**Hand-over after the visit: boring rover for lunar lava caves**

The customer is an integrator equipping one research site in a lunar lava cave. They need a wheeled rover that drives up to the rock wall and bores round recesses for instruments and stores. They will take two a year. This is premium equipment: reliability comes before price, but it must be repairable.

What they asked for:

- Recesses at least 1.0 m across and up to 1.5 m deep, with the centre anywhere from 0.9 to 1.2 m above the floor.
- At least 250 mm of boring before the wheels have to move. Nothing may be anchored into the floor or walls.
- About 10 mm an hour in porous basalt, taken as 150 MJ/m³.
- Four hours' work on a charge at up to 4.2 kW. It is controlled by radio. On board they want 52 V and an RS-485 bus, as in their other machines.
- Parked on level ground: within 4.2 m long, 1.8 m wide and 1.9 m high, and no more than 1,000 kg.
- The lander holds it from below with four M10 screws on a 1,500 × 340 mm rectangle.
- It travels at 0.25 m/s and passes over 250 mm stones between its wheel tracks. The cave is dark, so it must light the ground on both sides.
- Vacuum and sharp dust. The rock stays near −20 °C, and a parked machine may cool to −55 °C.
- Parts that wear on the rock are changed in the cave, from the front, with hand tools.

Acceptance is on Earth, where a supporting stand is allowed.

We are a small-series machine builder with machining, grinding, gear cutting, sheet work, welding, printing, painting and assembly. Foundries, forges, moulders, composite shops, heat treaters and circuit-board assemblers are within reach.

# The design

**Boring with almost no weight**

The machine may not be anchored, so its weight sets the push. I plan for 900 kg. If the wheels hold 0.7 of their load, that gives 0.7 × 900 × 1.62 = 1,020 N, and I rate the feed at 1,000 N. On the head's 112 carbide buttons that is 9 N each, which only scratches basalt. The feed can therefore only keep the head on the rock, and the chips must come from blows whose force closes inside the head.

A fixed full-face head made of 290 mm cutters would need seventeen by area alone (1.08 / 0.066 m²), and would still leave gaps. A single cutter on a swinging arm needs another axis and pushes off centre. I put four cutters in a row on a bar, 294 mm apart, and turn the bar. Their buttons sweep 1,174 mm. Between neighbours 1.6 mm of rock is left standing, which I expect to break off.

An air hammer would have to carry its gas here, so springs do the work. In each cutter three pillars carry a hammer round. Its rollers climb a standing three-lobed cam against three die springs and drop off the crests. The springs are pressed from 12 to 29 mm. In the outer cutters that stores ½ × 215 N/mm × (29² − 12²) = 75 J, and in the inner ones, with softer springs, 41 J. The outer pair gets more because it sweeps three times the area. At 120 rpm each hammer strikes six times a second, with an estimated 58 and 27 J.

The cam's stem is a torsion bar with a 10.5 mm waist. Past a crest the rollers twist the cam aside, so the hammer falls freely. An estimated 76 Nm gives 16 × 76,000 / (π × 10.5³) = 334 MPa, reversing. That calls for hardened, ground and shot-peened 42CrMo4.

A 3 kW gearmotor gives 90 Nm at 300 rpm. A 42-tooth pinion drives two 105-tooth gears, and idlers pass the drive to the outer pair, so the spindles share 225 Nm. I estimate a need of 160 Nm. A clutch slips at 120 Nm, or 300 Nm at the spindles.

**Turning and sliding through dust**

The bar must turn endlessly and also feed. A splined tube would draw its grooves through the seal, and a plain ring wiper doesn't clean grooves. Twelve round titanium rods, 45 × 2 mm on a 280 mm circle, carry the torque themselves: 800 Nm / (12 × 0.14 m) = 476 N each at the peak. Each runs through two PTFE bushes in a turning hub, behind a felt wiper.

Three 150 W motors turn the hub through 100:1 gearheads and a 6:1 ring gear. They give 400 Nm at 5 rpm, which takes 210 W of their 450. A side of the rover lifts at 900 × 1.62 × 0.575 = 840 Nm, so while boring the drivers must hold the roll to 600 Nm, a limit not yet set in the model. With the clutch's 120 Nm that makes 720.

Two 25 × 5 ball screws, joined by a belt, feed the boom 300 mm. The rated thrust takes 1,000 × 0.005 / 2π = 0.8 Nm before friction. The aluminium frame shrinks more than the steel screws: 893 mm × 11.5 × 10⁻⁶ × 75 K = 0.8 mm. So the screws are held at the rear and have 1.5 mm to float in front.

**Legs that aim the bore**

A lifting mast for the boom would add height and could not level the body. Four powered hips do both. I estimate the centre of mass 250 mm behind the front axle at full feed, so each front wheel carries about 614 N. The wheel lies at most 632 mm from its hip: 388 Nm at rest, against 500 rated. On Earth that becomes 2,350 Nm, beyond the 1,000 Nm peak, hence the stand, which bolts to the lander's four points and isn't drawn yet. Full traction on level legs adds 0.7 × 614 × 0.432 = 186 Nm, so hard pulls briefly use the peak rating.

The thrust acts 1.1 m up and lifts the nose with 1,100 Nm. The weight resists with 1,458 N × 1.33 m = 1,940 Nm about the rear axle.

Each wheel stands 345 mm out from its steering axis. Scrubbing it round on the spot takes 0.7 × 614 × 0.345 = 148 Nm, against 175 rated. Holding the grip limit takes 0.7 × 614 × 0.25 = 107 Nm at the wheel, against 120. Motor, brake and 160:1 reducer sit inside the wheel, which is split so that a 19 mm blade enters through a 26 mm gap. Standing lamps in both halves shine out through acrylic-filled windows.

**Making two a year**

Legs, knuckles, wheel halves, saddle, cone, neck and outer panels are sand-cast in A356, with draft and with 2 mm of stock on most machined seats. The cone alone would otherwise start as an 830 × 346 mm billet of 505 kg. Chassis sides, walls and bulkheads are 6061 plate, laser-cut and then bored or drilled. Most covers are 5052 sheet, flat, rolled or spun. Most shafts are turned from 42CrMo4, and the head's gears are hobbed and case-hardened. Reducers, motors, bearings, screws, brakes and encoders are bought.

**Power, heat and cables**

Two 10 kWh modules sit low in the chassis tail, where they balance the head. One cable a leg, with power and the RS-485 bus, runs through the hollow hip, the steering axis and the blade. The moving carriage has a cable loop. Two contactors cut the motor supply, and then all brakes close.

The cutter motor and its inverter lose about 630 W, and there is no air. A heat pipe takes it through a wax store into the drum's side skins. At 70 °C a black skin gives the rock about 500 W/m², but only some 0.8 m² lies bare between the panels, or 400 W. The panels, warmed from behind, must radiate the other 230 W; whether they can is still to be worked out.

**Assembly and repair**

Chassis, hips, batteries, deck and saddle come first, then each leg complete with its wheel. The drum's front bulkhead takes the hub; the boom and its carriage slide in from behind. Cone, rear frame, head and side skins follow. For repair, a cap and a stop plate come off each cutter, and then crown, cam, hammer and springs come out forwards.

**Against the brief**

- Diameter: met, 1.17 m.
- Depth: not met while the chips stay in the recess; the rest is to be tested. The reach is enough, over 1.8 m before the front wheels touch the wall. But the bar has only 1.2 mm of room in its own bore, so it may jam when the rover moves up. The bar's ends and the outer cutters need more clearance behind the buttons; the rover's drift must show how much.
- Centre height: met, with the legs 18° up for 0.9 m and 10° down for 1.2 m, of the hips' 30° each way. At 0.9 m the belly still clears the floor by about 80 mm; at 1.2 m the balance margin at full feed is about 210 mm.
- Boring per set-up: met, 300 mm. No anchors: to be tested, since 1,000 N needs a grip of 0.69 of the weight.
- Advance: to be tested. I estimate 13 mm an hour in porous basalt and half that in dense.
- Four hours: met with new modules, 16.8 of 20 kWh; how long they keep 84% must be asked of their maker. Continuous cooling over that time is to be tested.
- Size: met, 3.77 × 1.59 × 1.69 m with the bar upright, and 4.01 m long at full feed.
- Mass: to be weighed once the chip scraper or conveyor is on; the 900 kg estimate leaves 100 kg for it.
- Lander screws: the 1,500 × 340 mm pattern is met; their strength must be checked against the lander's loads, which the buyer has yet to give. 52 V and RS-485 on board: met; a full charge takes 58.8 V at the batteries, and slightly more at the socket because of its diode. Radio: fitted, range to be tested.
- Speed: met, 12 rpm × π × 0.5 m = 0.31 m/s.
- Stones: met, 281 mm under the belly. The steering knuckles hang to 190 mm, but within the wheel tracks.
- Lighting: fitted on both sides; brightness to be tested.
- Dust and −55 °C: to be tested. Greases for vacuum are still to be chosen.
- Front service: met for the crowns. Before a cam is unscrewed, its hammer must have dropped, because a raised one presses the springs further than the screw's 15 mm of thread can release. The last 29 − 15 = 14 mm would throw cam and hammer at the fitter, so before release the tool kit needs a puller that holds them and lets the springs down. Price: not costed.

Some limits stay open. A wheel meets the chassis at about 16° inward, so steering must stop at 15° there; the model still allows 45° and needs a stop. The steering axes lean with the hips. With the hips fully down, the front wheels turned out and the feed out, the rover would tip, so the computer must refuse such moves. A blow that meets no rock loads the crown's stop hard, so the cutters start slowly. That makes such blows fewer, not softer, so the stop's strength needs a calculation before release. Only the stem's stress is calculated; its fatigue life, with the notches at its squares, must be calculated too and then proven. Nothing here clears the chips from the recess, and broken rock takes more room than solid. A scraper or conveyor that draws the chips out must be added before release, and will cost mass, power, some of the balance over the front axle and perhaps some of the feed's thrust. The model below still lacks both this scraper or conveyor and the puller for the cams.

design.py (build123d, millimetres) builds the pieces and their assembly, and ends with product, the parts list, where each made piece names the folder of its shop programs. Its other words: bodies: what moves as one, the first standing still; joins: how the copies of a body hold; joints: a tree, each at 0 in the pose drawn; stops: copies that meet at the end of a range; couples: gears, screws, belts and cables; followers: pushed along until they touch; rolls: how it runs on the floor; springs: their two ends; cables: drawn only; order: each copy with the way it comes from, and how far; show: about six seconds of the product at work; along: threaded on before the wire is fixed; carries: the load of its use; yearly: how many are made in a year; spec: the ratings, loads, sizes and flows of such a product; drives: what moves each axis; tools: tool points with their payload. Part 1 of 5:

FILE: design.py
"""Lunar boring rover: four cutters on a turning, sliding boom, a drum on a low chassis, four legs with lit wheels."""

import math
from collections import defaultdict
from functools import cache

from build123d import *


# ---------------------------------------------------------------- standards
PITCH = {3: 0.5, 4: 0.7, 5: 0.8, 6: 1, 8: 1.25, 10: 1.5, 12: 1.75, 20: 2.5}  # ISO 261
CLEAR = {3: 3.4, 4: 4.5, 5: 5.5, 6: 6.6, 8: 9, 10: 11, 12: 13.5}  # ISO 273
SPOT = {3: 6.5, 4: 8.5, 5: 9.5, 6: 11, 8: 15, 10: 18, 12: 20}  # counterbores, DIN 974
HEAD = {3: (5.5, 2.5), 4: (7, 3), 5: (8.5, 4), 6: (10, 5), 8: (13, 6), 10: (16, 8), 12: (18, 10)}  # ISO 4762: head, key
SUNK = 2.24  # ISO 10642: head over thread
KEYS = {15: (5, 5, 3), 20: (6, 6, 3.5), 25: (8, 7, 4), 32: (10, 8, 5), 40: (12, 8, 5)}  # DIN 6885: width, height, depth in the shaft
BEARINGS = {"6005": (25, 47, 12), "6007": (35, 62, 14), "6204": (20, 47, 14), "6807": (35, 47, 7), "NKI15": (15, 27, 20), "32010": (50, 80, 20),
            "6804": (20, 32, 7), "51103": (17, 30, 9)}
LEAD_IN, RUN_IN, SLIP, PRESS, HARD_PRESS, GLUE_GAP, DOWEL_HOLE, FINE_PITCH = 0.5, 1.5, 0.06, 0.01, 0.08, 0.1, 8.05, 1.5
SEATS = {kind: (round(d + PRESS, 2), round(race - PRESS, 2), width) for kind, (d, race, width) in BEARINGS.items()}  # journal, bore, width
RETAINER_D, RETAINER_BORE, RETAINER_T, RETAINER_BOLTS = 66, 43, 2, (56, 3, 60)  # for all bearings of 47
STOCK, DRAFT, BLEND, PRINT = 2, 1.2, 4, 40  # castings: machining stock, draft, fillets, core prints

# ---------------------------------------------------------------- skeleton
WHEEL_R, TRACK = 250, 1150
HIP_X, HIP_Z = 185, 432
LINK, TRAIL = 260, 345  # hip to steering axis, steering axis to wheel axis
BOOM_Z, CUTTER_PITCH = 1100, 294
HIP_RANGE, STEER_RANGE, FEED_IN, FEED_OUT = 30, 45, 60, 240

# ---------------------------------------------------------------- chassis and saddle
CHASSIS_W, CHASSIS_R, NOSE_X, TAIL_X = 460, 148, -827, 962
SHEET_T, SIDE_T, WALL_T, WALL_RAIL = 3, 10, 20, 35
SIDE_R, INNER_W, DECK_Z = CHASSIS_R - SHEET_T, CHASSIS_W - 2 * SIDE_T, HIP_Z + CHASSIS_R
WALL_XS, WALL_BOLT, WALL_BOX = (-815, -325, 0, 325, 685), 105, 127  # cross walls
DECK_BOLTS, COVER_BOLTS = (-770, -200, 360, 905), (-65, 65)
NOSE_SLOTS, NOSE_SLOT, NOSE_SLOT_PITCH, NOSE_SLOT_ANGLE = 10, 21, 27, 4
BAND_W, BAND_T, BAND_ANGLE, BAND_YS, BEZEL_ANGLE = 20, 1.5, 80, (-197, -160, 160, 197), 9
TRUNK_X, TRUNK_D = -200, 60  # way of the trunk cables
SADDLE = [(-922, 105), (-860, 170), (-700, 170), (-688, 190), (70, 190)]
SADDLE_H, SADDLE_WALL, SADDLE_GAP, POST_Y, POST_D, POST_H, LUG_H = 145, 5, 1.5, 120, 30, 132, 24
BATTERY, BATTERY_XS, BATTERY_FEET, BATTERY_FOOT, TERMINAL_BAY = (330, 412, 250), (505, 865), (80, 188), 3, (70, 140, 90)
BRACKET, BRACKET_T, BRACKET_L, BRACKET_BOLT = (160, 50), 10, 280, 120
HARD_POINT_Y = 170  # M10 under the end walls, for the lifting cradle, the stand and the lander's hold-downs
HIP_HOLE, WINDOW_T, WINDOW_ANGLE = 30, 2, 8

# ---------------------------------------------------------------- strain-wave gears, gearmotors and driver boards
GEAR_D, GEAR_FLANGE, GEAR_L, GEAR_HUB, GEAR_PILOT, GEAR_MOUTH = 142, 32, 50, 104, 100, 62
GEAR_BOLTS, GEAR_HUB_BOLTS = (128, 6, 0), (84, 6, 30)
HIP_GEAR_D, HIP_GEAR_FLANGE, HIP_GEAR_BODY, HIP_GEAR_L, HIP_GEAR_OUT = 214, 18, 176, 84, 160
HIP_BOLTS, HIP_OUT_BOLTS = (196, 8, 22.5), (130, 8, 22.5)
INPUT_D, INPUT_FLAT, INPUT_L, GENERATOR_D = 35, 16.5, 54, 56
MOTOR_D, MOTOR_FLANGE, MOTOR_FLANGE_T, MOTOR_PILOT, HIP_MOTOR_L, STEER_MOTOR_L = 70, 100, 8, 50, 100, 62
TUBE_D, TUBE_WALL, ENCODER_D, ENCODER_T, ENCODER_BOLTS = 18, 2, 60, 12, (48, 2, 90)
BOARD_T, DRIVER_D, DRIVER_BORE, DRIVER_BOLTS, SPACER_H = 1.6, 110, 42, (96, 3, 0), 6
PLUG_R, SOCKET_H, PLUG_H, DRIVER_PLUGS = 42, 10, 18, {"motor": 60, "lamp": 145, "in": 180, "encoder": 262, "out": 300, "switch": 338}
SEAL_W, SEAL_SQUEEZE, RUBBER_PRESS = 8, 1, 0.4

# ---------------------------------------------------------------- hips and legs
POD_R, POD_CREASE, POD_OUT, POD_IN, POD_WALL = 148, 55, 105, 95, 6
POD_LIP, POD_MOUTH, LID_D, LID_T, RING_T, RING_W, TAB = 101, 160, 194, 2, 3, 6, (28, 14)
LID_BOLTS = (174, 2, 0)
WEB_Y, WEB_T = 50, 14
HIP_SEAT, HIP_BORE, HIP_WAIST, HIP_SEAL = 2, 160, 172, 192
HIP_L = TRACK / 2 - CHASSIS_W / 2 - WEB_Y - HIP_GEAR_L
LINK_D, LINK_BORE = 85, 58
COLUMN_D, COLUMN_BORE, COLUMN_DROP, COLUMN_H, COLUMN_FLOOR, CAP_H, CAP_TOP = 170, 144, 44, 110, 12, 52, 10
CAP_BOLTS, STEER_SEAL = (157, 4, 45), (130, 150)
KNUCKLE_H, KNUCKLE_ROUND, KNUCKLE_FOOT, KNUCKLE_WALL, KNUCKLE_RING = 198, 55, 100, 8, 22
AXLE_DROP = HIP_Z - COLUMN_DROP - WHEEL_R
BLADE_T, BLADE_H, BLADE_WINDOW, EYE_D, CABLE_WAY = 20, 114, (88, 232, 44), 196, 12

# ---------------------------------------------------------------- wheels
WHEEL_GAP, WHEEL_SIDE, TREAD_R, TREAD_OFFSET, GROOVES, GROOVE_DEPTH, WHEEL_WALL = 13, 214, 330, 19, 24, 9, 4.5
GROOVE = [(164, 5), (170, 11), (199, 18.5), (265, 21.5)]  # radius, half width at the wheel's side
LIGHT_Z, LIGHT_T, LIGHT_IN, LIGHT_BODY, LIGHT_BEVEL = 149, 25, 172, 188, 30
LIGHT_SILL, LIGHT_TOOTH = LIGHT_Z - LIGHT_T, [(180, 10.5), (202.5, 15.5)]
HUB_CAP_D, HUB_CAP_T, HUB_CAP_Z, HUB_CAP_CREASE, HUB_CAP_BOLTS = 296, 2, 210, 105, (282, 4, 45)
HUB_Z, HUB_T, HUB_D, HUB_PILOT, HUB_BOLTS = 110, 12, 160, 100, (140, 8, 22.5)
HOUSING_L, STATOR_D, STATOR_Z, STATOR_L, ROTOR_D, ROTOR_BORE = 45, 90, 12, 26, 56, 30
BRAKE_D, BRAKE_T, BRAKE_BOLTS, RING_ENCODER_T, LEAD_HOLE = 66, 18, (56, 3, 0), 10, (75, 1, DRIVER_PLUGS["motor"])
COVER_SEAT, COVER_FLANGE, COVER_D, COVER_BORE, COVER_FLOOR, COVER_END = 8, 154, 124, 116, 67, 90
HUB_COVER_BOLTS, COVER_PORT_Z, AXLE_D, AXLE_END, AXLE_KEY, AXLE_SEAL, AXLE_TAP = (140, 4, 45), -28, 25, 120, 25, 52, 19
AXLE_BODY, AXLE_DRAW, AXLE_FLOAT = 29, 0.5, 0.5
COVER_PORT_ANGLES, WHEEL_BOARD_TURN = (180, 158), 120
LAMP_D, LAMP_BORE, LAMP_BOLTS, LAMP_PLUGS = 196, 158, (180, 3, 0), (177, 165, 195)
SHIELD_T, WHEEL_DISC, WHEEL_DISC_SEAT, FELT, FELT_T = 1.5, (292, 476), 3, (296, 312), 3.6
BLADE_COVER_D, BLADE_COVER_TONGUE, BLADE_PORT_X, BLADE_PORT_D = 314, (259, 70), -129, 28

# ---------------------------------------------------------------- drum; lengths are along the boom's axis
DRUM_R, SKIN_T, FRONT_X, SEAM_X, DOME_X, DOME_R = 415, 2, -1026, -97, 197, 150
FRAME_R, BULKHEAD_T, MID_X, REAR_T = DRUM_R - SKIN_T, 20, -113, 12
SHELL_SEAT = 2 * FRAME_R - 1, 5
FRAME_X0, FRAME_X1 = FRONT_X + BULKHEAD_T, DOME_X - REAR_T
PANEL_ANGLES, PANEL_R, PANEL_WALL, PANEL_BEVEL, PANEL_BASE, PANEL_BOLTS = (0, 42, 90, 138, 222, 270, 318), 440, 5, 32, 393, (-940, -400, 130)
PANEL = [(-1012, 82), (-990, 104), (-690, 104), (-620, 79), (-178, 79), (-105, 104), (178, 104), (200, 82)]
PAD_H, PAD_IN, PAD_OUT, PADS = 3, 46, 78, ((-975, -690), (-105, 172))
VENT_X, VENT_RIBS, VENT_PITCH, VENT_RAMP, VENT_H = -682, 5, 12, 44, 9
STRINGER, KEEL_W, KEEL_H, KEEL_BOLT = 20, 30, 50, 13
STRINGER_R, KEEL_UP = FRAME_R - 0.15 - STRINGER / 2, DECK_Z + POST_H + KEEL_H / 2 - BOOM_Z
SKIN_GAP, SKIN_SEAM, SKIN_FRONT_BOLTS, SKIN_MID_BOLTS, SKIN_MID_X = 0.5, 141, (21, 66, 114, 152), (5, 84, 133, 145), -105
CONE = [(196, -1372), (216, -1335), (222, -1312), (226, -1221), (335, -1146), (360, -1146), (368, -1135), (DRUM_R, FRONT_X)]
CONE_WALL, CONE_RIBS, RIB_W, RIB_WALL, RIB_SWEEP, STRUT_W, STRUT_H = 8.5, 12, 22, 4.5, 260, 8, 16
CONE_BOLTS, CONE_DOWELS, CONE_FLANGE = (760, 12, 0), (770, 2, 15), (366, 24)
DOWEL_TRAVEL, DOWEL_SLOT_DEPTH = 2, 12
STORE, STORE_X, INVERTER = (300, 210, 90), -290, (220, 150, 60)
CONDENSER_ANGLES, CONDENSER_ARC, CONDENSER_T, CONDENSER_XS = (114, 66, 21), 8, 6, (-990, -135)  # between the panels
TRUNK_UP = -355
POWER_BOARD, POWER_UP, CONTACTOR_AT, COMPUTER, COMPUTER_UP, RADIO, RADIO_UP = (120, 160), -70, (-215, 60), (130, 200, 60), 110, (60, 120, 40), 235
FUSE_BLOCK, FUSE_BLOCK_Y, RESISTOR, RESISTOR_AT = (100, 70, 45), 185, (28, 50, 16), (-290, -70)
STOP_AT, SOCKET_AT, ANTENNA_AT, PANEL_HOLE = (130, 170), (-130, 170), (200, 0), 22

# ---------------------------------------------------------------- roll and feed
HUB_COLLAR_D, HUB_COLLAR_X, HUB_LOBE, HUB_PLATE, SPIGOT = 360, -1385, 20, 34, 4
LOBES, LOBE_BORE, NOTCH_W, NOTCH_BEVEL, HUB_NOTCH, HUB_NOTCH_ANGLE = 6, 338, 56, 9, 6, 30
BARREL_BORE, BARREL_PLAY, BARREL_TUBE, TIES, HUB_SEAL = 350, 0.16, 346, (330, 6, 0), 376
HUB_KEY_R, HUB_KEY_ANGLE, CORE_LEAD_IN, WIPER_RING_D, WIPER_RING_BOLTS = 170, 90, 2, 224, (232, 6, 0)
RING_X, RING_GEAR_T, RING_BORE, ROLL_MODULE, RING_TEETH, ROLL_TEETH = -1028, 20, 380, 3, 168, 28
ROLL_BACKLASH, SLEW_PLAY = 0.6, 0.3  # room for the aluminium bulkhead to shrink round the steel rings at -55 C
ROLL_SHAFT_D, ROLL_R = 20, ROLL_MODULE * (RING_TEETH + ROLL_TEETH) / 2
SLEW_BORE, SLEW_RACE, SLEW_PILOT, SLEW_D, SLEW_T = 350, 426, 440, 500, 30
SLEW_IN_BOLTS, SLEW_OUT_BOLTS = (400, 12, 15), (472, 12, 15)
SERVO_SQUARE, SERVO_D, SERVO_BOLTS, SERVO_PILOT, ROLL_MOTOR_L, FEED_MOTOR_L = 80, 76, (96, 4, 45), 60, 200, 170
ROLL_ANGLES, DRUM_DRIVERS, DRUM_DRIVER_R, READ_HEAD_BOLTS = (0, 120, 240), (30, 145, 215, 330), 312, ((-268, -12), (-268, 12))
RODS, ROD_D, ROD_WALL, ROD_SLEEVE_D, ROD_STEP_X = (280, 12, 15), 45, 2, 54, -1498
ROD_PLUG_HEAD, ROD_PLUG_L, ROD_PLUG_BORE, ROD_PLUG_THREAD = 5, 30, 32, 20
BUSH_D, BUSH_HEAD, CORE_D, CORE_WALL, SOCKET = 51, 37, 200, 2, 2
ROD_SLEEVE_WALL, SLEEVE_RING_L, CORE_SOCKET, CORE_FLOAT, BUSH_SLIT = 1.5, 10, 10, 2, 2
BUSH_BARB, WIPER_D, WIPER_W, WIPER_Z, WIPER_LIP = (51.8, 4), 50, 4, 2 - BUSH_HEAD, 48.6
BUSH_SLIT_Z, BUSH_RELIEF, BUSH_RELIEF_Z = 4, 46, 10
CROSSHEAD_X, CROSSHEAD_D, PLATE_T = -700, 340, 20
THRUST_BORE, THRUST_PILOT, THRUST_RACE, THRUST_SEAT, THRUST_D, THRUST_T = 70, 86, 120, 126, 166, 24
THRUST_IN_BOLTS, THRUST_OUT_BOLTS = (102, 6, 0), (148, 6, 0)
CARRIAGE_X = CROSSHEAD_X + PLATE_T + THRUST_T
SCREW_Y, SCREW_D, SCREW_LEAD, NUT_D, NUT_L, NUT_BOLTS = 300, 25, 5, 40, 50, (51, 4, 45)
GUIDE_UP, GUIDE_D, GUIDE_BUSH, GUIDE_SOCKET, GUIDE_SLIDE, SWITCH_Y, STOP_W, STOP_D, FLAG_D = 80, 20, 28, 5, 15, 273, 15, 40, 64
PULLEY_X, PULLEY_D, PULLEY_W, PULLEY_HUB, FEED_MOTOR_X, SCREW_FLOAT = -90, 48, 31, 32, -56, 1.5
TENSIONER_D, TENSIONER_L, TENSIONER_Y, TENSIONER_THROW = 47, 24, 262, 10
BELL_L, BELL_BORE, SHAFT_D, SHAFT_END_X, CLUTCH_L = 80, 110, 25, -602, 78

# ---------------------------------------------------------------- carrier and cutters
CUTTER_D, CARRIER_X, CARRIER_T, NECK_WALL, NECK_BEAD = 290, -2272, 15, 5, 1.5
CARRIER_L, NECK_X0 = 3 * CUTTER_PITCH + CUTTER_D, CARRIER_X + CARRIER_T
NECK = [(-2135, 583, 142), (-2112, 575, 142), (-2090, 548, 142), (-2068, 495, 144), (-2045, 420, 149), (-2020, 345, 155),
        (-1995, 282, 165), (-1970, 238, 177), (-1945, 216, 190), (-1925, 206, 194), (-1911, 195, 193)]  # x, half length, half width
NECK_X1, NECK_FLANGE, NECK_BORE, NECK_BOLTS = -1913, 24, 304, (358, 6, 30)
NECK_COLLAR_D, NECK_COLLAR_T, NECK_NOTCH, NECK_LOBE = 380, 14, 21, 52
ROD_X0, ROD_X1 = NECK_X1 + NECK_COLLAR_T - SOCKET, CROSSHEAD_X + SOCKET
CARRIER_EDGE = 12
CARRIER_SKIN, CARRIER_RIB, CARRIER_BRIDGE, POCKET_ROUND = 3, 16, 60, 9
MODULE, PINION_TEETH, SPINDLE_TEETH, IDLER_TEETH, BACKLASH = 2, 42, 105, 21, 0.2
TRAIN_Z, TRAIN_W, IDLER_SEAT, IDLER_FOOT, GEAR_WEB, GEAR_RIM = 32, 18, 20, 40, 6, 192  # from the carrier's face
CAGE, CAGE_TIES, CAGE_D, CAGE_THIN, CAGE_WALL, CAGE_STEP = (210, 12, 15), (210, 4, 15), 42, 38, 1.5, -116
CAGE_BORE = CAGE_THIN - 2 * CAGE_WALL
BASE_GAP, BASE_PLATE, BASE_LOBE, BASE_LOBE_R, BASE_BORE, BASE_NOTCH, BASE_NOTCH_W = 3, -25, -35, 127, 144, -25.5, 40
DISC_Z, DISC_T, SLEEVE_Z, SLEEVE_WALL, CROWN_Z = -211, 12, -247, 2, -343
CARTRIDGE_D, CARTRIDGE_BODY, CARTRIDGE_FLANGE, CARTRIDGE_BOLTS, SPINDLE_LAND, SPINDLE_FLANGE = 100, 90, 140, (120, 6, 30), 62, 132
SPINDLE_BORE, SPINDLE_FLOOR, SPINDLE_WAY, GEAR_KEY, GEAR_BOSS, SLEEVE_GAP = 42, 10, 17.5, 25, 66, 0.5
CROWN_SPIGOT, FLANGE_CIRCLE, GEAR_SEAT, GEAR_NUT_T = 80, 110, 40, 9
CROWN = [(66, 41), (95, 30), (107, 30), (145, 0)]  # radius, rise over the rim
CROWN_ARC, CROWN_FLOOR, CROWN_SLOTS, OUTER_SLOT, INNER_SLOT, CROWN_SWIRL = 90, 20, 24, 12, 8, 7
BUTTONS = ((78, 8), (90, 2), (103, 2), (115, 2), (124, 2), (133, 4), (141, 8))  # radius and count of each ring
BUTTON_D, BUTTON_DEPTH, BUTTON_RISE, BUTTON_TIP, BUTTON_PRESS = 6, 6, 6.5, 1.5, 0.04

# ---------------------------------------------------------------- a hammer in each cutter's sleeve
ANVIL_Z, ANVIL_D, ANVIL_BORE, MOAT_D, MOAT_Z, MOAT_ROUND = 11, 148, 84, 216, 19, 3  # in the crown, forward from its rim
CROWN_STROKE, CROWN_LIP, CROWN_FELT_Z, CROWN_FELT_W, CROWN_FELT_T, CROWN_FELT_SEAT = 3, 11, -9, 3, 2, 1.25
BUFFER_D, BUFFER_T, BUFFER_SQUEEZE, STOP_PLATE_BOSS, CROWN_CAP_T, CROWN_CAP_PILOT = 128, 10, 1.5, (BEARINGS["6804"][0] - SLIP, 20), 2.5, (30, 3)
BLOWS, PILLAR_D, PILLAR_END, PILLAR_FOOT, PILLAR_FLATS, PILLAR_TAP, PILLAR_PLAY = 3, 18, 14, 3, 36, 17, 0.2  # as many pillars, rollers and lobes as blows in a turn
HAMMER_D, HAMMER_T, HAMMER_HEX, HAMMER_WALL, HAMMER_NOTCH, HAMMER_LIFT = 150, 25, 82, 12, 20, 17
HAMMER_BUSH, STEM_BUSH, DIE_SPRING = (PILLAR_D, 20, 20), (17, 19, 15), (20, 40, 115)  # inside, outside, length; ISO 3547 and ISO 10243
ROLLER_D, ROLLER_W, ROLLER_CHEEK, ROLLER_STUD = 19, 11, (15, 0.6), (8, 20)  # cam follower KRV 19
CAM_D, CAM_BASE, CAM_HUB, CAM_PILOT, CAM_SPOT, CAM_BORE, CAM_TRACK, CAM_NOSE_H = 80, 7, 32, 40, (26, 12), 58, 79, 13
CAM_RAMP, CAM_EASE, CAM_CREST, CAM_NOSE, CAM_NOSE_END = 88, 10, 30, 24, 75  # degrees
STEM_D, STEM_WAIST, STEM_BLEND, STEM_SQUARE, STEM_PLAY, STEM_TIP, STEM_TAP, STEM_WASHER = 17, 10.5, 30, 13, 0.03, 12, 17, (8.4, 21, 4)
ARM_T, ARM_EYE, ARM_TIP, ARM_CORNER, ARM_SPACER = 10, 36, 20, 1, (8.4, 16, 20)


# ================================================================ features
FLIP = Rot(180, 0, 0)
ON_TOP, BELOW = (Align.CENTER, Align.CENTER, Align.MIN), (Align.CENTER, Align.CENTER, Align.MAX)


def circle_of(pattern, z, way=1):
    """Places on a bolt circle (diameter, count, first angle), each looking along way."""
    d, count, first = pattern
    return [Rot(0, 0, first + 360 * k / count) * Pos(d / 2, 0, z) * (FLIP if way < 0 else Pos()) for k in range(count)]


def spots(points, z, way=1):
    return [Pos(x, y, z) * (FLIP if way < 0 else Pos()) for x, y in points]


def corners(x, y):
    return [(sx * x, sy * y) for sx in (-1, 1) for sy in (-1, 1)]


def radial(angle, r, z):
    return Rot(0, 0, angle) * Pos(r, 0, z) * Rot(0, 90, 0)


def around(frames, places):
    return [frame * place for frame in frames for place in places]


def bore(places, d, depth, above=0):
    with Locations(*[place * Pos(0, 0, above) for place in places]):
        Cylinder(d / 2, depth + above, align=BELOW, mode=Mode.SUBTRACT)


def boss(places, d, height):
    with Locations(*places):
        Cylinder(d / 2, height, align=ON_TOP)


def clear(places, m, depth, spot=0, above=0):
    """Clearance holes for screws of size m, counterbored spot deep."""
    bore(places, CLEAR[m], depth, above)
    if spot:
        bore(places, SPOT[m], spot, above)


def tapped(places, m, depth, through=False):
    bore(places, m, depth)
    if not through:
        bore(places, m - PITCH[m], depth + 2.5 * PITCH[m])


def countersunk(places, m, depth):
    clear(places, m, depth, above=1)
    with Locations(*places):
        Cone(m / 2, SUNK * m / 2, (SUNK - 1) * m / 2, align=BELOW, mode=Mode.SUBTRACT)


def lead_in(place, d, size):
    """The chamfer at the mouth of a bore."""
    with Locations(place):
        Cone(d / 2, d / 2 + size, size, align=BELOW, mode=Mode.SUBTRACT)


def retainer_taps(places):
    tapped(around(places, circle_of(RETAINER_BOLTS, 0)), 3, 9)


def seats(rows):
    """Round machined seats: (place of the floor, outside, inside, height)."""
    for place, outside, inside, height in rows:
        with Locations(place):
            add(ring_solid(outside, inside, height), mode=Mode.SUBTRACT)


def ring_solid(outside, inside, height):
    with BuildPart() as ring:
        Cylinder(outside / 2, height, align=ON_TOP)
        if inside:
            Cylinder(inside / 2, height, align=ON_TOP, mode=Mode.SUBTRACT)
    return ring.part


def outline(points, plane=Plane.XY):
    """A closed outline; a third number is the radius of the arc that leads to that corner."""
    with BuildSketch(plane) as sketch:
        with BuildLine():
            for a, b in zip(points, [*points[1:], points[0]]):
                RadiusArc(a[:2], b[:2], b[2]) if len(b) > 2 else Line(a[:2], b[:2])
        make_face()
    return sketch.sketch


def mirrored(half):
    return [*[(x, -y) for x, y in half], *half[::-1]]


def section(points, edge=0, blend=0):
    """A half section (r, z), drawn anticlockwise; square outside corners are chamfered by edge, or all sharp ones rounded by blend."""
    out = []
    for a, b, c in zip([points[-1], *points], points, [*points[1:], points[0]]):
        u, v = Vector(*b[:2]) - Vector(*a[:2]), Vector(*c[:2]) - Vector(*b[:2])
        turn, straight = math.atan2(u.cross(v).Z, u.dot(v)), len(b) == len(c) == 2 and b[0] > 0
        wanted = blend * math.tan(abs(turn) / 2) * (abs(turn) > 0.5) if blend else edge * (math.sin(turn) > 0.99)
        size = min(wanted, *[(0.45 if blend else 0.3) * w.length for w in (u, v)]) * straight
        before, after = [tuple(Vector(*b) + w.normalized() * size)[:2] for w in (-u, v)]
        out += [before, (*after, -size / math.tan(turn / 2)) if blend else after] if size else [b]
    return outline(out, Plane.XZ)


def ridged(d, z0, z1):
    """A round of a casting that parts at y = 0: its ends have draft."""
    rise = d / 2 * math.tan(math.radians(DRAFT))
    with BuildPart() as solid:
        extrude(outline([(-d, z0 + rise), (0, z0 - rise), (d, z0 + rise), (d, z1 - rise), (0, z1 + rise), (-d, z1 - rise)], Plane.YZ), d, both=True)
        Cylinder(d / 2, 2000, mode=Mode.INTERSECT)
    return solid.part


def stepped(z0, outside, inside=None, edge=LEAD_IN):
    """The half section of a turned piece: (diameter, up to z) steps from z0, outside and inside."""
    inside = inside if isinstance(inside, list) else [(inside or 0, outside[-1][1])]
    side = lambda steps: [(d / 2, z) for (d, z1), z_from in zip(steps, [z0, *[s[1] for s in steps]]) for z in (z_from, z1)]
    return section(side(outside) + side(inside)[::-1], edge)


def keyseat(d, z, length):
    """A round-ended seat in a shaft, on its +x side."""
    width, _, depth = KEYS[d]
    with BuildSketch(Plane.YZ.offset(d / 2 - depth)) as seat:
        with Locations((0, z)):
            SlotOverall(length, width, rotation=90)
    extrude(seat.sketch, depth, mode=Mode.SUBTRACT)


def keyway_top(d):
    return d / 2 - KEYS[d][2] + KEYS[d][1] + 0.3


def keyway(d, z0, z1):
    with Locations((0, 0, z0)):
        Box(keyway_top(d), KEYS[d][0], z1 - z0, align=(Align.MIN, Align.CENTER, Align.MIN), mode=Mode.SUBTRACT)


def fitted_key(d, z, length):
    """The key that a bought shaft comes with."""
    width, height, depth = KEYS[d]
    with Locations((d / 2 - depth, 0, z)):
        Box(height, width, length, align=(Align.MIN, Align.CENTER, Align.CENTER))


def teeth(module, count, z=0, backlash=BACKLASH):
    """Involute spur teeth, 20 degrees, the first on +x."""
    pitch = module * count / 2
    base, root, tip = pitch * math.cos(math.radians(20)), pitch - 1.25 * module, pitch + module
    involute = lambda r: math.tan(a := math.acos(min(base / r, 1))) - a
    half = lambda r: (math.pi * module / 2 - backlash / 2) / (2 * pitch) + involute(pitch) - involute(r)
    point = lambda r, angle: (r * math.cos(angle), r * math.sin(angle), z)
    low, edges = max(root, base), []
    for k in range(count):
        mid, following = 2 * math.pi * k / count, 2 * math.pi * (k + 1) / count
        for side in (-1, 1):
            edges.append(Edge.make_three_point_arc(*[point(r, mid + side * half(r)) for r in (low, (low + tip) / 2, tip)]))
            if low > root:
                edges.append(Edge.make_line(point(root, mid + side * half(low)), point(low, mid + side * half(low))))
        edges.append(Edge.make_line(point(tip, mid - half(tip)), point(tip, mid + half(tip))))
        edges.append(Edge.make_line(point(root, mid + half(low)), point(root, following - half(low))))
    return Face(Wire(edges))


def notches(floor, top, width, first):
    """The gaps between a collar's lobes, with bevelled flanks; top is the lobes' end."""
    way = math.copysign(1, top - floor)
    half = [(floor, width / 2), (top - way * NOTCH_BEVEL, width / 2), (top, width / 2 + NOTCH_BEVEL)]
    for k in range(LOBES):
        plane = Plane.YZ.offset(100).rotated((0, 0, first + 360 * k / LOBES))
        plane = Plane(plane.z_dir * 100, plane.x_dir, plane.z_dir)
        extrude(outline([(y, z) for z, y in mirrored(half)], plane), 100, dir=plane.z_dir, mode=Mode.SUBTRACT)


def rolled(r, t, angles, z0, z1):
    """A strip of rolled sheet, r inside, between two angles."""
    with BuildPart() as strip:
        revolve(Rot(0, 0, angles[0]) * section([(r, z0), (r + t, z0), (r + t, z1), (r, z1)]), Axis.Z, angles[1] - angles[0])
    return strip.part


def tube_piece(d, wall, length, z0=0, edge=0):
    with BuildPart() as tube:
        revolve(stepped(z0, [(d, z0 + length)], d - 2 * wall, edge), Axis.Z)
    return tube.part


def make_bearing_retainer():
    """It holds an outer ring on its shoulder when warmth has loosened the aluminium seat."""
    with BuildPart() as retainer:
        add(ring_solid(RETAINER_D, RETAINER_BORE, RETAINER_T))
        clear(circle_of(RETAINER_BOLTS, RETAINER_T), 3, RETAINER_T)
    return retainer.part


# ================================================================ chassis
SIDE_WALL_BOLTS = spots([(x, s * WALL_BOLT) for x in WALL_XS for s in (-1, 1)], SIDE_T)
SIDE_BATTERY_BOLTS = spots([(x + s * BRACKET_BOLT, 0) for x in BATTERY_XS for s in (-1, 1)], SIDE_T)
SIDE_HIPS = [Pos(s * HIP_X, 0, SIDE_T - HIP_SEAT) for s in (-1, 1)]
SHEET_BOLTS = spots([(x, s * (CHASSIS_W - SIDE_T) / 2) for x in DECK_BOLTS for s in (-1, 1)], SHEET_T)
END_BOLTS = [radial(a, CHASSIS_R, s * (CHASSIS_W - SIDE_T) / 2) for a in COVER_BOLTS for s in (-1, 1)]
POSTS = [(x, s * POST_Y) for x in WALL_XS[:2] for s in (-1, 1)]
LUGS = [(WALL_XS[2], s * POST_Y) for s in (-1, 1)]
BOX_BOLTS = [(0, -WALL_BOX), (0, WALL_BOX)]


def make_chassis_side():
    with BuildPart() as side:
        with BuildSketch():
            with Locations(((NOSE_X + TAIL_X) / 2, 0)):
                SlotCenterToCenter(TAIL_X - NOSE_X, 2 * SIDE_R)
        extrude(amount=SIDE_T)
        seats([(hip, HIP_GEAR_D, 0, HIP_SEAT) for hip in SIDE_HIPS])
        bore(SIDE_HIPS, HIP_HOLE, SIDE_T)
        clear(around(SIDE_HIPS, circle_of(HIP_BOLTS, 0)), 8, SIDE_T)
        tapped(around(SIDE_HIPS, circle_of(DRIVER_BOLTS, 0)), 3, SIDE_T, through=True)
        countersunk(SIDE_WALL_BOLTS + SIDE_BATTERY_BOLTS, 8, SIDE_T)
        tapped([Pos(x, 0, 0) * radial(a, SIDE_R, SIDE_T / 2) for x in DECK_BOLTS for a in (90, 270)], 4, 11)
        tapped([Pos(x, 0, 0) * radial(turn + a, SIDE_R, SIDE_T / 2) for x, turn in ((TAIL_X, 0), (NOSE_X, 180)) for a in COVER_BOLTS], 4, 11)
    return side.part


def make_cross_wall():
    with BuildPart() as wall:
        with BuildSketch():
            Rectangle(INNER_W, 2 * SIDE_R)
            RectangleRounded(INNER_W - 2 * WALL_RAIL, 2 * SIDE_R - 2 * WALL_RAIL, 40, mode=Mode.SUBTRACT)
        extrude(amount=WALL_T)
        tapped([Pos(0, s * WALL_BOLT, 0) * radial(a, INNER_W / 2, WALL_T / 2) for s in (-1, 1) for a in (0, 180)], 8, 18)
        tapped([Pos(s * POST_Y, 0, 0) * radial(90, SIDE_R, WALL_T / 2) for s in (-1, 1)], 10, 22)
        tapped([Pos(s * HARD_POINT_Y, 0, 0) * radial(270, SIDE_R, WALL_T / 2) for s in (-1, 1)], 10, 22)
        tapped(spots(BOX_BOLTS, WALL_T), 6, WALL_T, through=True)
    return wall.part


BRACKET_DROP = BATTERY[2] / 2 + BRACKET_T
BRACKET_FOOT_BOLTS = [Pos(0, INNER_W / 2 - BATTERY_FEET[1], s * BATTERY_FEET[0]) * Rot(0, -90, 0) for s in (-1, 1)]


def make_battery_bracket():
    """An angle on the chassis side; the module is lowered onto its foot."""
    with BuildPart() as bracket:
        extrude(outline([(0, 0), (BRACKET[0], 0), (BRACKET[0], BRACKET_T), (BRACKET_T, BRACKET_T), (BRACKET_T, BRACKET[1]), (0, BRACKET[1])]), BRACKET_L / 2, both=True)
        tapped([Pos(BRACKET_DROP, 0, s * BRACKET_BOLT) * Rot(90, 0, 0) for s in (-1, 1)], 8, BRACKET_T, through=True)
        clear(BRACKET_FOOT_BOLTS, 8, BRACKET_T)
    return bracket.part


def chassis_sheet():
    with BuildPart() as sheet:
        with BuildSketch():
            with Locations(((NOSE_X + TAIL_X) / 2, 0)):
                Rectangle(TAIL_X - NOSE_X - 1, CHASSIS_W)
        extrude(amount=SHEET_T)
        clear(SHEET_BOLTS, 4, SHEET_T)
    return sheet.part


def make_belly():
    with BuildPart() as belly:
        add(chassis_sheet())
        clear(spots([(x, s * HARD_POINT_Y) for x in (WALL_XS[0], WALL_XS[-1]) for s in (-1, 1)], SHEET_T), 10, SHEET_T)
    return belly.part


def make_deck():
    with BuildPart() as deck:
        add(chassis_sheet())
        clear(spots(POSTS + LUGS, SHEET_T), 10, SHEET_T)
        bore(spots([(TRUNK_X, 0)], SHEET_T), TRUNK_D, SHEET_T)
    return deck.part


def make_tail_cover():
    with BuildPart() as cover:
        add(rolled(SIDE_R, SHEET_T, (-90, 90), -CHASSIS_W / 2, CHASSIS_W / 2))
        clear(END_BOLTS, 4, SHEET_T + 1)
    return cover.part


def nose_slots():
    with Locations(*[radial(NOSE_SLOT_ANGLE, CHASSIS_R, (k - (NOSE_SLOTS - 1) / 2) * NOSE_SLOT_PITCH) for k in range(NOSE_SLOTS)]):
        Box(NOSE_SLOT, NOSE_SLOT, 4 * SHEET_T, mode=Mode.SUBTRACT)


def make_nose_cover():
    with BuildPart() as cover:
        add(make_tail_cover())
        nose_slots()
    return cover.part


BEZEL_ANGLES = NOSE_SLOT_ANGLE - BEZEL_ANGLE, NOSE_SLOT_ANGLE + BEZEL_ANGLE


def make_nose_bezel():
    """The raised strip that frames the slots, from band to band."""
    half = BAND_YS[2] - BAND_W / 2 - 0.5
    with BuildPart() as bezel:
        add(rolled(CHASSIS_R, BAND_T, BEZEL_ANGLES, -half, half))
        nose_slots()
    return bezel.part


def make_nose_band():
    return rolled(CHASSIS_R, BAND_T, (-BAND_ANGLE, BAND_ANGLE), -BAND_W / 2, BAND_W / 2)


SADDLE_SEATS = {"feet": [(place, POST_D + 10, 0, STOCK) for place in spots(POSTS + LUGS, 0, -1)],
                "tops": [(place, POST_D + 6, 0, 20) for place in spots(POSTS, POST_H) + spots(LUGS, LUG_H)]}


@cache
def saddle_casting():
    plan, slope = outline(mirrored(SADDLE), Plane.XY.offset(SADDLE_GAP)), math.tan(math.radians(DRAFT))
    with BuildPart() as saddle:
        extrude(plan, SADDLE_H - SADDLE_GAP, dir=(0, 0, 1), taper=DRAFT)
        with BuildSketch(Plane.XY.offset(SADDLE_GAP)) as bays:
            add(outline(mirrored(SADDLE)))
            offset(amount=-SADDLE_WALL - 2 * POST_H * slope, kind=Kind.INTERSECTION)
            with Locations(*[(x, 0) for x in WALL_XS[:2]]):
                Rectangle(SADDLE_WALL + 2 * POST_H * slope, CHASSIS_W, mode=Mode.SUBTRACT)
            fillet(bays.vertices(), 2 * BLEND)
        extrude(amount=SADDLE_H, taper=-DRAFT, mode=Mode.SUBTRACT)
        with Locations((0, 0, BOOM_Z - DECK_Z)):
            Cylinder(DRUM_R + SADDLE_GAP, 2200, rotation=(0, 90, 0), mode=Mode.SUBTRACT)
        with BuildSketch(Plane.XY.offset(SADDLE_GAP)):
            with Locations((WALL_XS[2], 0)):
                Rectangle(10, 2 * SADDLE[-1][1] - 8)
        extrude(amount=LUG_H - 8, taper=2 * DRAFT)
        for points, top in ((POSTS, POST_H + STOCK), (LUGS, LUG_H + STOCK)):
            foot = POST_D / 2 + top * slope
            for x, y in points:
                revolve(Pos(x, y) * section([(0, -STOCK), (foot - 1, -STOCK), (foot, SADDLE_GAP), (POST_D / 2, top), (0, top)]), Axis((x, y, 0), (0, 0, 1)))
    return saddle.part


def make_saddle():
    with BuildPart() as saddle:
        add(saddle_casting())
        seats(SADDLE_SEATS["feet"] + SADDLE_SEATS["tops"])
        clear(spots(POSTS, POST_H) + spots(LUGS, POST_H), 10, POST_H)
    return saddle.part


# ================================================================ hips and legs
def make_hip_housing():
    with BuildPart() as housing:
        revolve(stepped(-HIP_SEAT, [(HIP_GEAR_D - SLIP, HIP_GEAR_FLANGE - HIP_SEAT), (HIP_WAIST, HIP_L - HIP_GEAR_FLANGE), (HIP_GEAR_D - SLIP, HIP_L)],
                        [(HIP_BORE - 2, HIP_L - 6), (HIP_BORE, HIP_L)]), Axis.Z)
        tapped(circle_of(HIP_BOLTS, HIP_L) + circle_of(HIP_BOLTS, -HIP_SEAT, -1), 8, HIP_GEAR_FLANGE, through=True)
    return housing.part


HIP_TUBE_L = HIP_GEAR_L + SPIGOT + HIP_MOTOR_L + ENCODER_T + 4

STEER_TUBE_L = GEAR_L + 3 + COLUMN_FLOOR + STEER_MOTOR_L + ENCODER_T + 4


def make_hip_tube():
    return tube_piece(TUBE_D, TUBE_WALL, HIP_TUBE_L)


def make_steering_tube():
    return tube_piece(TUBE_D, TUBE_WALL, STEER_TUBE_L)


POD = Rot(-90, 0, 0)  # z outboard along the hip's axis
COLUMN = Pos(LINK, 0, -COLUMN_DROP)
LID_Z = POD_OUT - LID_T - RING_T
LEG_SEATS = {
    "inboard": [(POD * Pos(0, 0, -POD_IN + SEAL_W) * FLIP, HIP_SEAL, 0, SEAL_W), (POD * Pos(0, 0, -WEB_Y) * FLIP, HIP_GEAR_OUT + SLIP, 0, 3)],
    "outboard": [(POD * Pos(0, 0, LID_Z), LID_D, 0, LID_T + RING_T + 2 * STOCK)],
    "top": [(COLUMN * Pos(0, 0, COLUMN_H), COLUMN_D + 4, 0, 3 * STOCK), (COLUMN * Pos(0, 0, COLUMN_H - 6), COLUMN_BORE, 0, 6),
            (COLUMN * Pos(0, 0, COLUMN_FLOOR), MOTOR_FLANGE + 4, 0, STOCK)],
    "bottom": [(COLUMN * Pos(0, 0, -SEAL_W) * FLIP, STEER_SEAL[0] + 8, 0, 3 * STOCK), (COLUMN * FLIP, COLUMN_D + 4, STEER_SEAL[0], SEAL_W),
               (COLUMN * FLIP, GEAR_HUB + SLIP, 0, SEAL_W), (COLUMN * Pos(0, 0, COLUMN_FLOOR + STOCK + 1) * FLIP, MOTOR_PILOT + SLIP, 0, COLUMN_FLOOR + STOCK + 1)],
}


@cache
def leg_outer():
    crease = math.sqrt(POD_R**2 - POD_CREASE**2)
    pod = [(0, -POD_IN), (POD_LIP + 4, -POD_IN), (crease, -POD_CREASE), (crease, POD_CREASE, -POD_R), (POD_LIP, POD_OUT), (0, POD_OUT)]
    with BuildPart() as leg:
        revolve(POD * Rot(0, 0, 180) * section(pod), Axis.Y)
        add(COLUMN * ridged(COLUMN_D, -STOCK, COLUMN_H + STOCK))
        add(COLUMN * ridged(STEER_SEAL[0] + 2 * STOCK, -SEAL_W - STOCK, 0))
        boss([Rot(0, 90, 0)], LINK_D, LINK)
    return leg.part


@cache
def leg_room():
    inner, web = POD_R - POD_WALL, -WEB_Y + WEB_T
    width = lambda y: math.sqrt(inner**2 - y**2)
    skirt, mouth = HIP_GEAR_BODY / 2 + 2, POD_MOUTH / 2
    pod = [(0, -POD_IN - PRINT), (skirt - 3, -POD_IN - PRINT), (skirt, -POD_IN), (skirt, -POD_IN + 11), (POD_LIP + 4, -POD_IN + 11), (127, -WEB_Y - 7), (124, -WEB_Y - 3),
           (20, -WEB_Y - 3), (20, web), (width(web + 4) - 4, web), (width(web + 4), web + 4), (width(POD_CREASE - 2), POD_CREASE - 2, -inner), (POD_LIP + 3, LID_Z - 10),
           (mouth, LID_Z - 12), (mouth, POD_OUT), (mouth - 3, POD_OUT + PRINT), (0, POD_OUT + PRINT)]
    with BuildPart() as room:
        revolve(POD * Rot(0, 0, 180) * section(pod, blend=BLEND), Axis.Y)
        add(COLUMN * ridged(GEAR_HUB - 2 * STOCK, -PRINT, -STOCK - 1.5))
        add(COLUMN * ridged(COLUMN_BORE - 2 * STOCK, COLUMN_H - 10, COLUMN_H + PRINT))
        revolve(COLUMN * section([(0, -8), (MOTOR_PILOT / 2 - STOCK, -8), (MOTOR_PILOT / 2 - STOCK, floor := COLUMN_FLOOR + STOCK), (wall := COLUMN_D / 2 - 8, floor),
                                  (wall, COLUMN_H - 24), (COLUMN_BORE / 2 - STOCK, COLUMN_H - 15), (COLUMN_BORE / 2 - STOCK, COLUMN_H), (0, COLUMN_H)], blend=BLEND), Axis((LINK, 0, 0), (0, 0, 1)))
        boss([Rot(0, 90, 0)], LINK_BORE, LINK)
    return room.part


@cache
def make_leg_link():
    """Pod, link and steering column in one; front left and rear right."""
    with BuildPart() as leg:
        add(leg_outer())
        add(leg_room(), mode=Mode.SUBTRACT)
        seats([row for rows in LEG_SEATS.values() for row in rows])
        clear(around([POD], circle_of(HIP_OUT_BOLTS, -WEB_Y + WEB_T)), 10, WEB_T, spot=1)
        tapped(around([POD], circle_of(LID_BOLTS, LID_Z)), 3, 8)
        clear(around([COLUMN], circle_of(GEAR_HUB_BOLTS, COLUMN_FLOOR)), 6, COLUMN_FLOOR)
        tapped(around([COLUMN], circle_of(CAP_BOLTS, COLUMN_H)), 4, 12)
    return leg.part


def make_mirrored_leg_link():
    with BuildPart() as leg:
        add(make_leg_link())
        mirror(about=Plane.XZ, mode=Mode.REPLACE)
    return leg.part


def make_pod_lid():
    with BuildPart() as lid:
        Cylinder(LID_D / 2 - 0.3, LID_T, align=ON_TOP)
        clear(circle_of(LID_BOLTS, LID_T), 3, LID_T)
    return lid.part


def make_pod_ring():
    r = LID_D / 2 - 0.3
    with BuildPart() as ring:
        with BuildSketch():
            Circle(r)
            Circle(r - RING_W, mode=Mode.SUBTRACT)
            with PolarLocations(r - TAB[0], 2):
                Rectangle(TAB[0] - 2, TAB[1], align=(Align.MIN, Align.CENTER))
        extrude(amount=RING_T)
        countersunk(circle_of(LID_BOLTS, RING_T), 3, RING_T)
    return ring.part


def make_column_cap():
    with BuildPart() as cap:
        r, inside = COLUMN_D / 2, COLUMN_BORE / 2 - 4
        revolve(section([(inside, -SPIGOT), (COLUMN_BORE / 2 - SLIP, -SPIGOT), (COLUMN_BORE / 2 - SLIP, 0), (r, 0), (r, CAP_H - 2), (r - 2, CAP_H, -2), (0, CAP_H),
                         (0, CAP_H - CAP_TOP), (inside, CAP_H - CAP_TOP)], LEAD_IN), Axis.Z)
        clear(circle_of(CAP_BOLTS, CAP_H), 4, CAP_H, spot=CAP_H - 20)
        tapped(circle_of(DRIVER_BOLTS, CAP_H - CAP_TOP, -1), 3, 6)
    return cap.part


HUB = Pos(TRAIL, 0, -AXLE_DROP) * Rot(90, 0, 0)  # the wheel's frame on the knuckle: z along its axis, y up
KNUCKLE_SEATS = {
    "top": [(Pos(0, 0, -1), COLUMN_D + 4, 0, 3 * STOCK), (Pos(0, 0, -1 - SEAL_W), STEER_SEAL[1], 0, SEAL_W), (Pos(0, 0, -GEAR_L), GEAR_D + 2, 0, GEAR_L - 1 - SEAL_W),
            (Pos(0, 0, -GEAR_L - 5), GEAR_PILOT + SLIP, 0, 5)],
    "drive side": [(HUB * Pos(0, 0, BLADE_T / 2), EYE_D + 4, 0, STOCK), (HUB * Pos(0, 0, -BLADE_T / 2 - STOCK - 1), GEAR_PILOT, 0, BLADE_T + STOCK + 1)],
    "idle side": [(HUB * Pos(0, 0, -BLADE_T / 2) * FLIP, EYE_D + 4, 0, STOCK), (HUB * Pos(0, 0, -COVER_SEAT) * FLIP, COVER_FLANGE, 0, BLADE_T / 2 - COVER_SEAT)],
}


def knuckle_stem(wall, top):
    """The knuckle's round stem with its two leaning flats, wall inside its skin."""
    r, foot, round_r = COLUMN_D / 2 - wall, -KNUCKLE_H + wall, KNUCKLE_ROUND - wall
    flats = [(-KNUCKLE_H - 1, KNUCKLE_FOOT / 2 - wall), (3 * STOCK, COLUMN_D / 2 + 3 - wall)]
    with BuildPart() as stem:
        revolve(section([(0, foot), (r - round_r, foot + 5), (r, foot + 5 + round_r, -1.1 * round_r), (r, top), (0, top)]), Axis.Z)
        extrude(outline([(y, z) for z, y in mirrored(flats)], Plane.YZ), COLUMN_D, both=True, mode=Mode.INTERSECT)
    return stem.part


@cache
def knuckle_outer():
    x0, x1, window = BLADE_WINDOW
    with BuildPart() as knuckle:
        with BuildSketch(Plane.XZ):
            with Locations(((TRAIL + 20) / 2, -AXLE_DROP)):
                Rectangle(TRAIL - 20, BLADE_H)
            with Locations(((x0 + x1) / 2, -AXLE_DROP)):
                RectangleRounded(x1 - x0, window, 8, mode=Mode.SUBTRACT)
        extrude(amount=BLADE_T / 2 - 0.5, both=True, taper=2 * DRAFT)
        for way in (Pos(), FLIP):
            with Locations(HUB * way):
                Cone(EYE_D / 2 + 0.5, EYE_D / 2, BLADE_T / 2 + STOCK, align=ON_TOP)
        for way in (Pos(), FLIP):
            with Locations(HUB * way):
                Cone(GEAR_PILOT / 2 - STOCK - 0.5, GEAR_PILOT / 2 - STOCK, BLADE_T / 2 + STOCK, align=ON_TOP, mode=Mode.SUBTRACT)
        add(knuckle_stem(0, -5))
        add(ridged(COLUMN_D, -8, STOCK - 1) & knuckle_stem(0, 2 * STOCK))
    return knuckle.part


@cache
def knuckle_room():
    with BuildPart() as room:
        add(knuckle_stem(KNUCKLE_WALL, -GEAR_L - KNUCKLE_RING))
        boss([Pos(0, 0, -GEAR_L - KNUCKLE_RING - 1)], GEAR_PILOT - 2 * STOCK, GEAR_L)
        add(ridged(GEAR_D + 2 - 2 * STOCK, -GEAR_L + STOCK + 1.5, PRINT))
        add(Pos(0, 0, -AXLE_DROP) * Rot(0, 90, 0) * ridged(CABLE_WAY, 0, BLADE_WINDOW[0] + 20))  # the cable's way into the blade
    return room.part


def make_knuckle():
    with BuildPart() as knuckle:
        add(knuckle_outer())
        add(knuckle_room(), mode=Mode.SUBTRACT)
        seats([row for rows in KNUCKLE_SEATS.values() for row in rows])
        tapped(circle_of(GEAR_BOLTS, -GEAR_L), 6, 15)
        tapped(around([HUB], circle_of(GEAR_BOLTS, BLADE_T / 2) + circle_of(HUB_COVER_BOLTS, BLADE_T / 2)), 6, BLADE_T, through=True)
        tapped(around([HUB], circle_of(LAMP_BOLTS, BLADE_T / 2)), 3, BLADE_T, through=True)
    return knuckle.part


# ================================================================ wheels
ROTOR_END = -COVER_SEAT - BRAKE_T - RING_ENCODER_T
GEAR_OUT_Z = HOUSING_L + GEAR_L
AXLE_KEY_Z = (GEAR_OUT_Z - SPIGOT + AXLE_END) / 2
COVER_PORTS, GROMMET_D = [radial(a, COVER_D / 2, COVER_PORT_Z) for a in COVER_PORT_ANGLES], 13


def make_motor_housing():
    _, race, width = SEATS["6807"]
    with BuildPart() as housing:
        revolve(stepped(-COVER_SEAT, [(GEAR_PILOT - SLIP, BLADE_T / 2), (GEAR_D, HOUSING_L)],
                        [(round(race) - 4, 4 - width), (race, 4), (STATOR_D - 6, STATOR_Z), (STATOR_D + GLUE_GAP, HOUSING_L - 4), (GEAR_PILOT + SLIP, HOUSING_L)]), Axis.Z)
        clear(circle_of(GEAR_BOLTS, HOUSING_L), 6, HOUSING_L)
        tapped(circle_of(BRAKE_BOLTS, -COVER_SEAT, -1), 3, 8)
        bore(circle_of(LEAD_HOLE, -COVER_SEAT, -1), 6.6, 14)
        retainer_taps([Pos(0, 0, 4)])
    return housing.part


ROTOR_JOURNAL = SEATS["6807"][0], (4 - SEATS["6807"][2], 4)  # diameter, ends


def rotor_section(stock=0):
    (d, (z0, z1)), end = ROTOR_JOURNAL, GEAR_OUT_Z - 6
    r, journal, collar = (INPUT_D - SLIP) / 2, (d + stock) / 2, (INPUT_D + 3.5) / 2
    return section([(ROTOR_BORE / 2, ROTOR_END), (r, ROTOR_END), (r, z0), (journal, z0 + RUN_IN), (journal, z1), (collar, z1), (collar, STATOR_Z), (r, STATOR_Z), (r, end),
                    (ROTOR_BORE / 2, end)], LEAD_IN)


def make_rotor_shaft():
    with BuildPart() as shaft:
        revolve(rotor_section(), Axis.Z)
        for z0, z1 in ((ROTOR_END, -COVER_SEAT), (HOUSING_L, GEAR_OUT_Z)):
            with Locations((INPUT_FLAT, 0, z0)):
                Box(5, INPUT_D, z1 - z0, align=(Align.MIN, Align.CENTER, Align.MIN), mode=Mode.SUBTRACT)
    return shaft.part


def make_hub_cover():
    """Its bearing floats in the seat, also in the cold: the gear's bearing takes the axle's thrust."""
    _, ring, width = BEARINGS["6007"]
    race, seal, flange, floor = ring + SLIP, AXLE_SEAL / 2, -COVER_SEAT - 10, -COVER_FLOOR - width - AXLE_FLOAT
    with BuildPart() as cover:
        revolve(section([(seal, -COVER_END), (40, -COVER_END), (COVER_D / 2, -COVER_FLOOR - 6), (COVER_D / 2, flange), (COVER_FLANGE / 2 - SLIP, flange),
                         (COVER_FLANGE / 2 - SLIP, -COVER_SEAT), (COVER_BORE / 2, -COVER_SEAT), (COVER_BORE / 2, -COVER_FLOOR), (race / 2, -COVER_FLOOR),
                         (race / 2, floor), (seal, floor)], LEAD_IN), Axis.Z)
        clear(circle_of(HUB_COVER_BOLTS, -COVER_SEAT), 6, 10)
        tapped(circle_of(DRIVER_BOLTS, -COVER_FLOOR), 3, 6)
        bore(COVER_PORTS, GROMMET_D, 6)
    return cover.part


AXLE_JOURNAL = SEATS["6007"][0], (SPIGOT - GEAR_OUT_Z, -COVER_FLOOR)
AXLE_TIP = AXLE_END - AXLE_DRAW


def axle_section(stock=0):
    """Each end screw draws a wheel flange against a shoulder."""
    d, (z0, z1) = AXLE_JOURNAL
    return stepped(-AXLE_TIP, [(AXLE_D - 0.03, z0), (d + stock, z1), (round(d) + 5, z1 + 4), (AXLE_BODY, -z0), (AXLE_D - 0.03, AXLE_TIP)])


def make_axle():
    with BuildPart() as axle:
        revolve(axle_section(), Axis.Z)
        tapped([Pos(0, 0, AXLE_TIP), Pos(0, 0, -AXLE_TIP) * FLIP], 8, AXLE_TAP)
        for way in (-1, 1):
            keyseat(AXLE_D, way * AXLE_KEY_Z, AXLE_KEY)
    return axle.part


def make_wheel_flange():
    with BuildPart() as flange:
        revolve(stepped(GEAR_OUT_Z - SPIGOT, [(GEAR_MOUTH - SLIP, GEAR_OUT_Z), (HUB_D, HUB_Z), (HUB_PILOT - SLIP, AXLE_END)], AXLE_D), Axis.Z)
        keyway(AXLE_D, GEAR_OUT_Z - SPIGOT, AXLE_END)
        clear(circle_of(GEAR_HUB_BOLTS, AXLE_END), 6, AXLE_END - GEAR_OUT_Z, spot=10)
        tapped(circle_of(HUB_BOLTS, HUB_Z), 8, HUB_Z - GEAR_OUT_Z, through=True)
    return flange.part


def tread(z, depth=0):
    """The point of the wheel's barrel at z, depth under the ribs' crest."""
    centre = WHEEL_R - math.sqrt(TREAD_R**2 - (WHEEL_GAP + TREAD_OFFSET) ** 2)
    return centre + math.sqrt((TREAD_R - depth) ** 2 - (z + TREAD_OFFSET) ** 2), z


GROOVE_TURNS = [Rot(0, 0, 360 * (k + 0.5) / GROOVES) for k in range(GROOVES)]
WHEEL_SEATS = {
    "inside": [(Pos(0, 0, HUB_Z) * FLIP, HUB_D + 14, 0, STOCK), (Pos(0, 0, HUB_Z + HUB_T + STOCK + 1) * FLIP, HUB_PILOT, 0, HUB_T + STOCK + 1),
               (Pos(0, 0, WHEEL_GAP + WHEEL_DISC_SEAT) * FLIP, WHEEL_DISC[1], 0, WHEEL_DISC_SEAT)],
    "outside": [(Pos(0, 0, HUB_CAP_Z), HUB_CAP_D + 1, 0, WHEEL_SIDE - HUB_CAP_Z), (Pos(0, 0, HUB_Z + HUB_T), HUB_D - 4, 0, STOCK)],
}


@cache
def wheel_groove():
    """The groove between two ribs, with the window of its light."""
    top = WHEEL_SIDE + 20
    floor = [tread(0, GROOVE_DEPTH), (*tread(top, GROOVE_DEPTH), GROOVE_DEPTH - TREAD_R)]
    with BuildPart() as groove:
        extrude(section([(2 * WHEEL_R, 0), *floor, (2 * WHEEL_R, top)]), 30, both=True)
        extrude(section([(LIGHT_BODY + 1, LIGHT_SILL), (2 * WHEEL_R, LIGHT_SILL), (2 * WHEEL_R, top), (LIGHT_BODY - 1.5, top)]), 30, both=True)
        extrude(Pos(0, 0, WHEEL_SIDE + WHEEL_GAP) * FLIP * outline(mirrored(GROOVE)), WHEEL_SIDE + 1, taper=DRAFT, mode=Mode.INTERSECT)
    return groove.part


@cache
def wheel_outer():
    hub = HUB_Z + HUB_T + STOCK
    with BuildPart() as wheel:
        revolve(section([(0, WHEEL_GAP), tread(WHEEL_GAP), (*tread(WHEEL_SIDE), -TREAD_R), (134, WHEEL_SIDE), (132, WHEEL_SIDE - 16), (HUB_D / 2 + 4, hub + 2),
                         (HUB_D / 2, hub), (0, hub)]), Axis.Z)
        with Locations(*GROOVE_TURNS):
            add(wheel_groove(), mode=Mode.SUBTRACT)
    return wheel.part


@cache
def wheel_room():
    deep, hub = GROOVE_DEPTH + WHEEL_WALL, HUB_Z - STOCK
    mouth, ledge, bore_r = tread(WHEEL_GAP, deep), tread(LIGHT_Z, deep)[0] - 8, HUB_PILOT / 2 - STOCK
    with BuildPart() as room:
        revolve(section([(0, WHEEL_GAP - PRINT), (mouth[0] - 3, WHEEL_GAP - PRINT), mouth, (*tread(LIGHT_Z, deep), deep - TREAD_R), (ledge, LIGHT_Z),
                         tread(LIGHT_Z + 18, deep), (*tread(192, deep), deep - TREAD_R), (146, 198), (139, 196), (HUB_D / 2 + 7, hub + 10), (HUB_D / 2 + 5, hub),
                         (bore_r, hub), (bore_r, top := HUB_Z + HUB_T + STOCK), (bore_r - 3, top + PRINT), (0, top + PRINT)]), Axis.Z)
        with Locations(*GROOVE_TURNS):
            add(wheel_groove(), mode=Mode.SUBTRACT)
    return room.part


def make_wheel_half():
    with BuildPart() as wheel:  # a casting, machined at its seats
        add(wheel_outer())
        add(wheel_room(), mode=Mode.SUBTRACT)
        seats([row for rows in WHEEL_SEATS.values() for row in rows])
        clear(circle_of(HUB_BOLTS, HUB_Z + HUB_T), 8, HUB_T)
        tapped(circle_of(HUB_CAP_BOLTS, HUB_CAP_Z), 4, 8)
    return wheel.part


def make_wheel_disc():
    """It shuts the half's mouth against soil, and runs on the felt ring of the blade's cover."""
    with BuildPart() as disc:
        add(ring_solid(WHEEL_DISC[1] - 2 * GLUE_GAP, WHEEL_DISC[0], SHIELD_T))
    return disc.part


def make_blade_cover():
    """It stands still under the lamps; its tongue, bedded in silicone, shuts the cable's window in the blade."""
    with BuildPart() as cover:
        with BuildSketch():
            Circle(BLADE_COVER_D / 2)
            RectangleRounded(*BLADE_COVER_TONGUE, 3, align=(Align.MAX, Align.CENTER))
            Circle(LAMP_BORE / 2, mode=Mode.SUBTRACT)
        extrude(amount=SHIELD_T)
        bore(spots([(BLADE_PORT_X, 0)], SHIELD_T), BLADE_PORT_D, SHIELD_T)
        clear(circle_of(LAMP_BOLTS, SHIELD_T), 3, SHIELD_T)
    return cover.part


LIGHT_TOP = tread(LIGHT_Z, GROOVE_DEPTH)[0] + 1


def light_ring_plan():
    with BuildSketch() as plan:
        Circle(LIGHT_BODY - 0.5)
        with Locations(*GROOVE_TURNS):
            add(outline(mirrored(LIGHT_TOOTH)))
        Circle(LIGHT_IN, mode=Mode.SUBTRACT)
    return plan.sketch


def make_light_ring():
    """Its teeth fill the wheel's windows, bedded in clear silicone."""
    slope = math.tan(math.radians(LIGHT_BEVEL))
    with BuildPart() as ring:
        extrude(light_ring_plan(), LIGHT_T)
        Cone(LIGHT_TOP + slope * LIGHT_T, LIGHT_TOP, LIGHT_T, align=ON_TOP, mode=Mode.INTERSECT)
    return ring.part


HUB_CAP = [(0, 9), (HUB_CAP_CREASE - 3, 7.5), (HUB_CAP_CREASE + 3, 5), (HUB_CAP_BOLTS[0] / 2 - 7, 0), (HUB_CAP_D / 2, 0)]  # its inner face
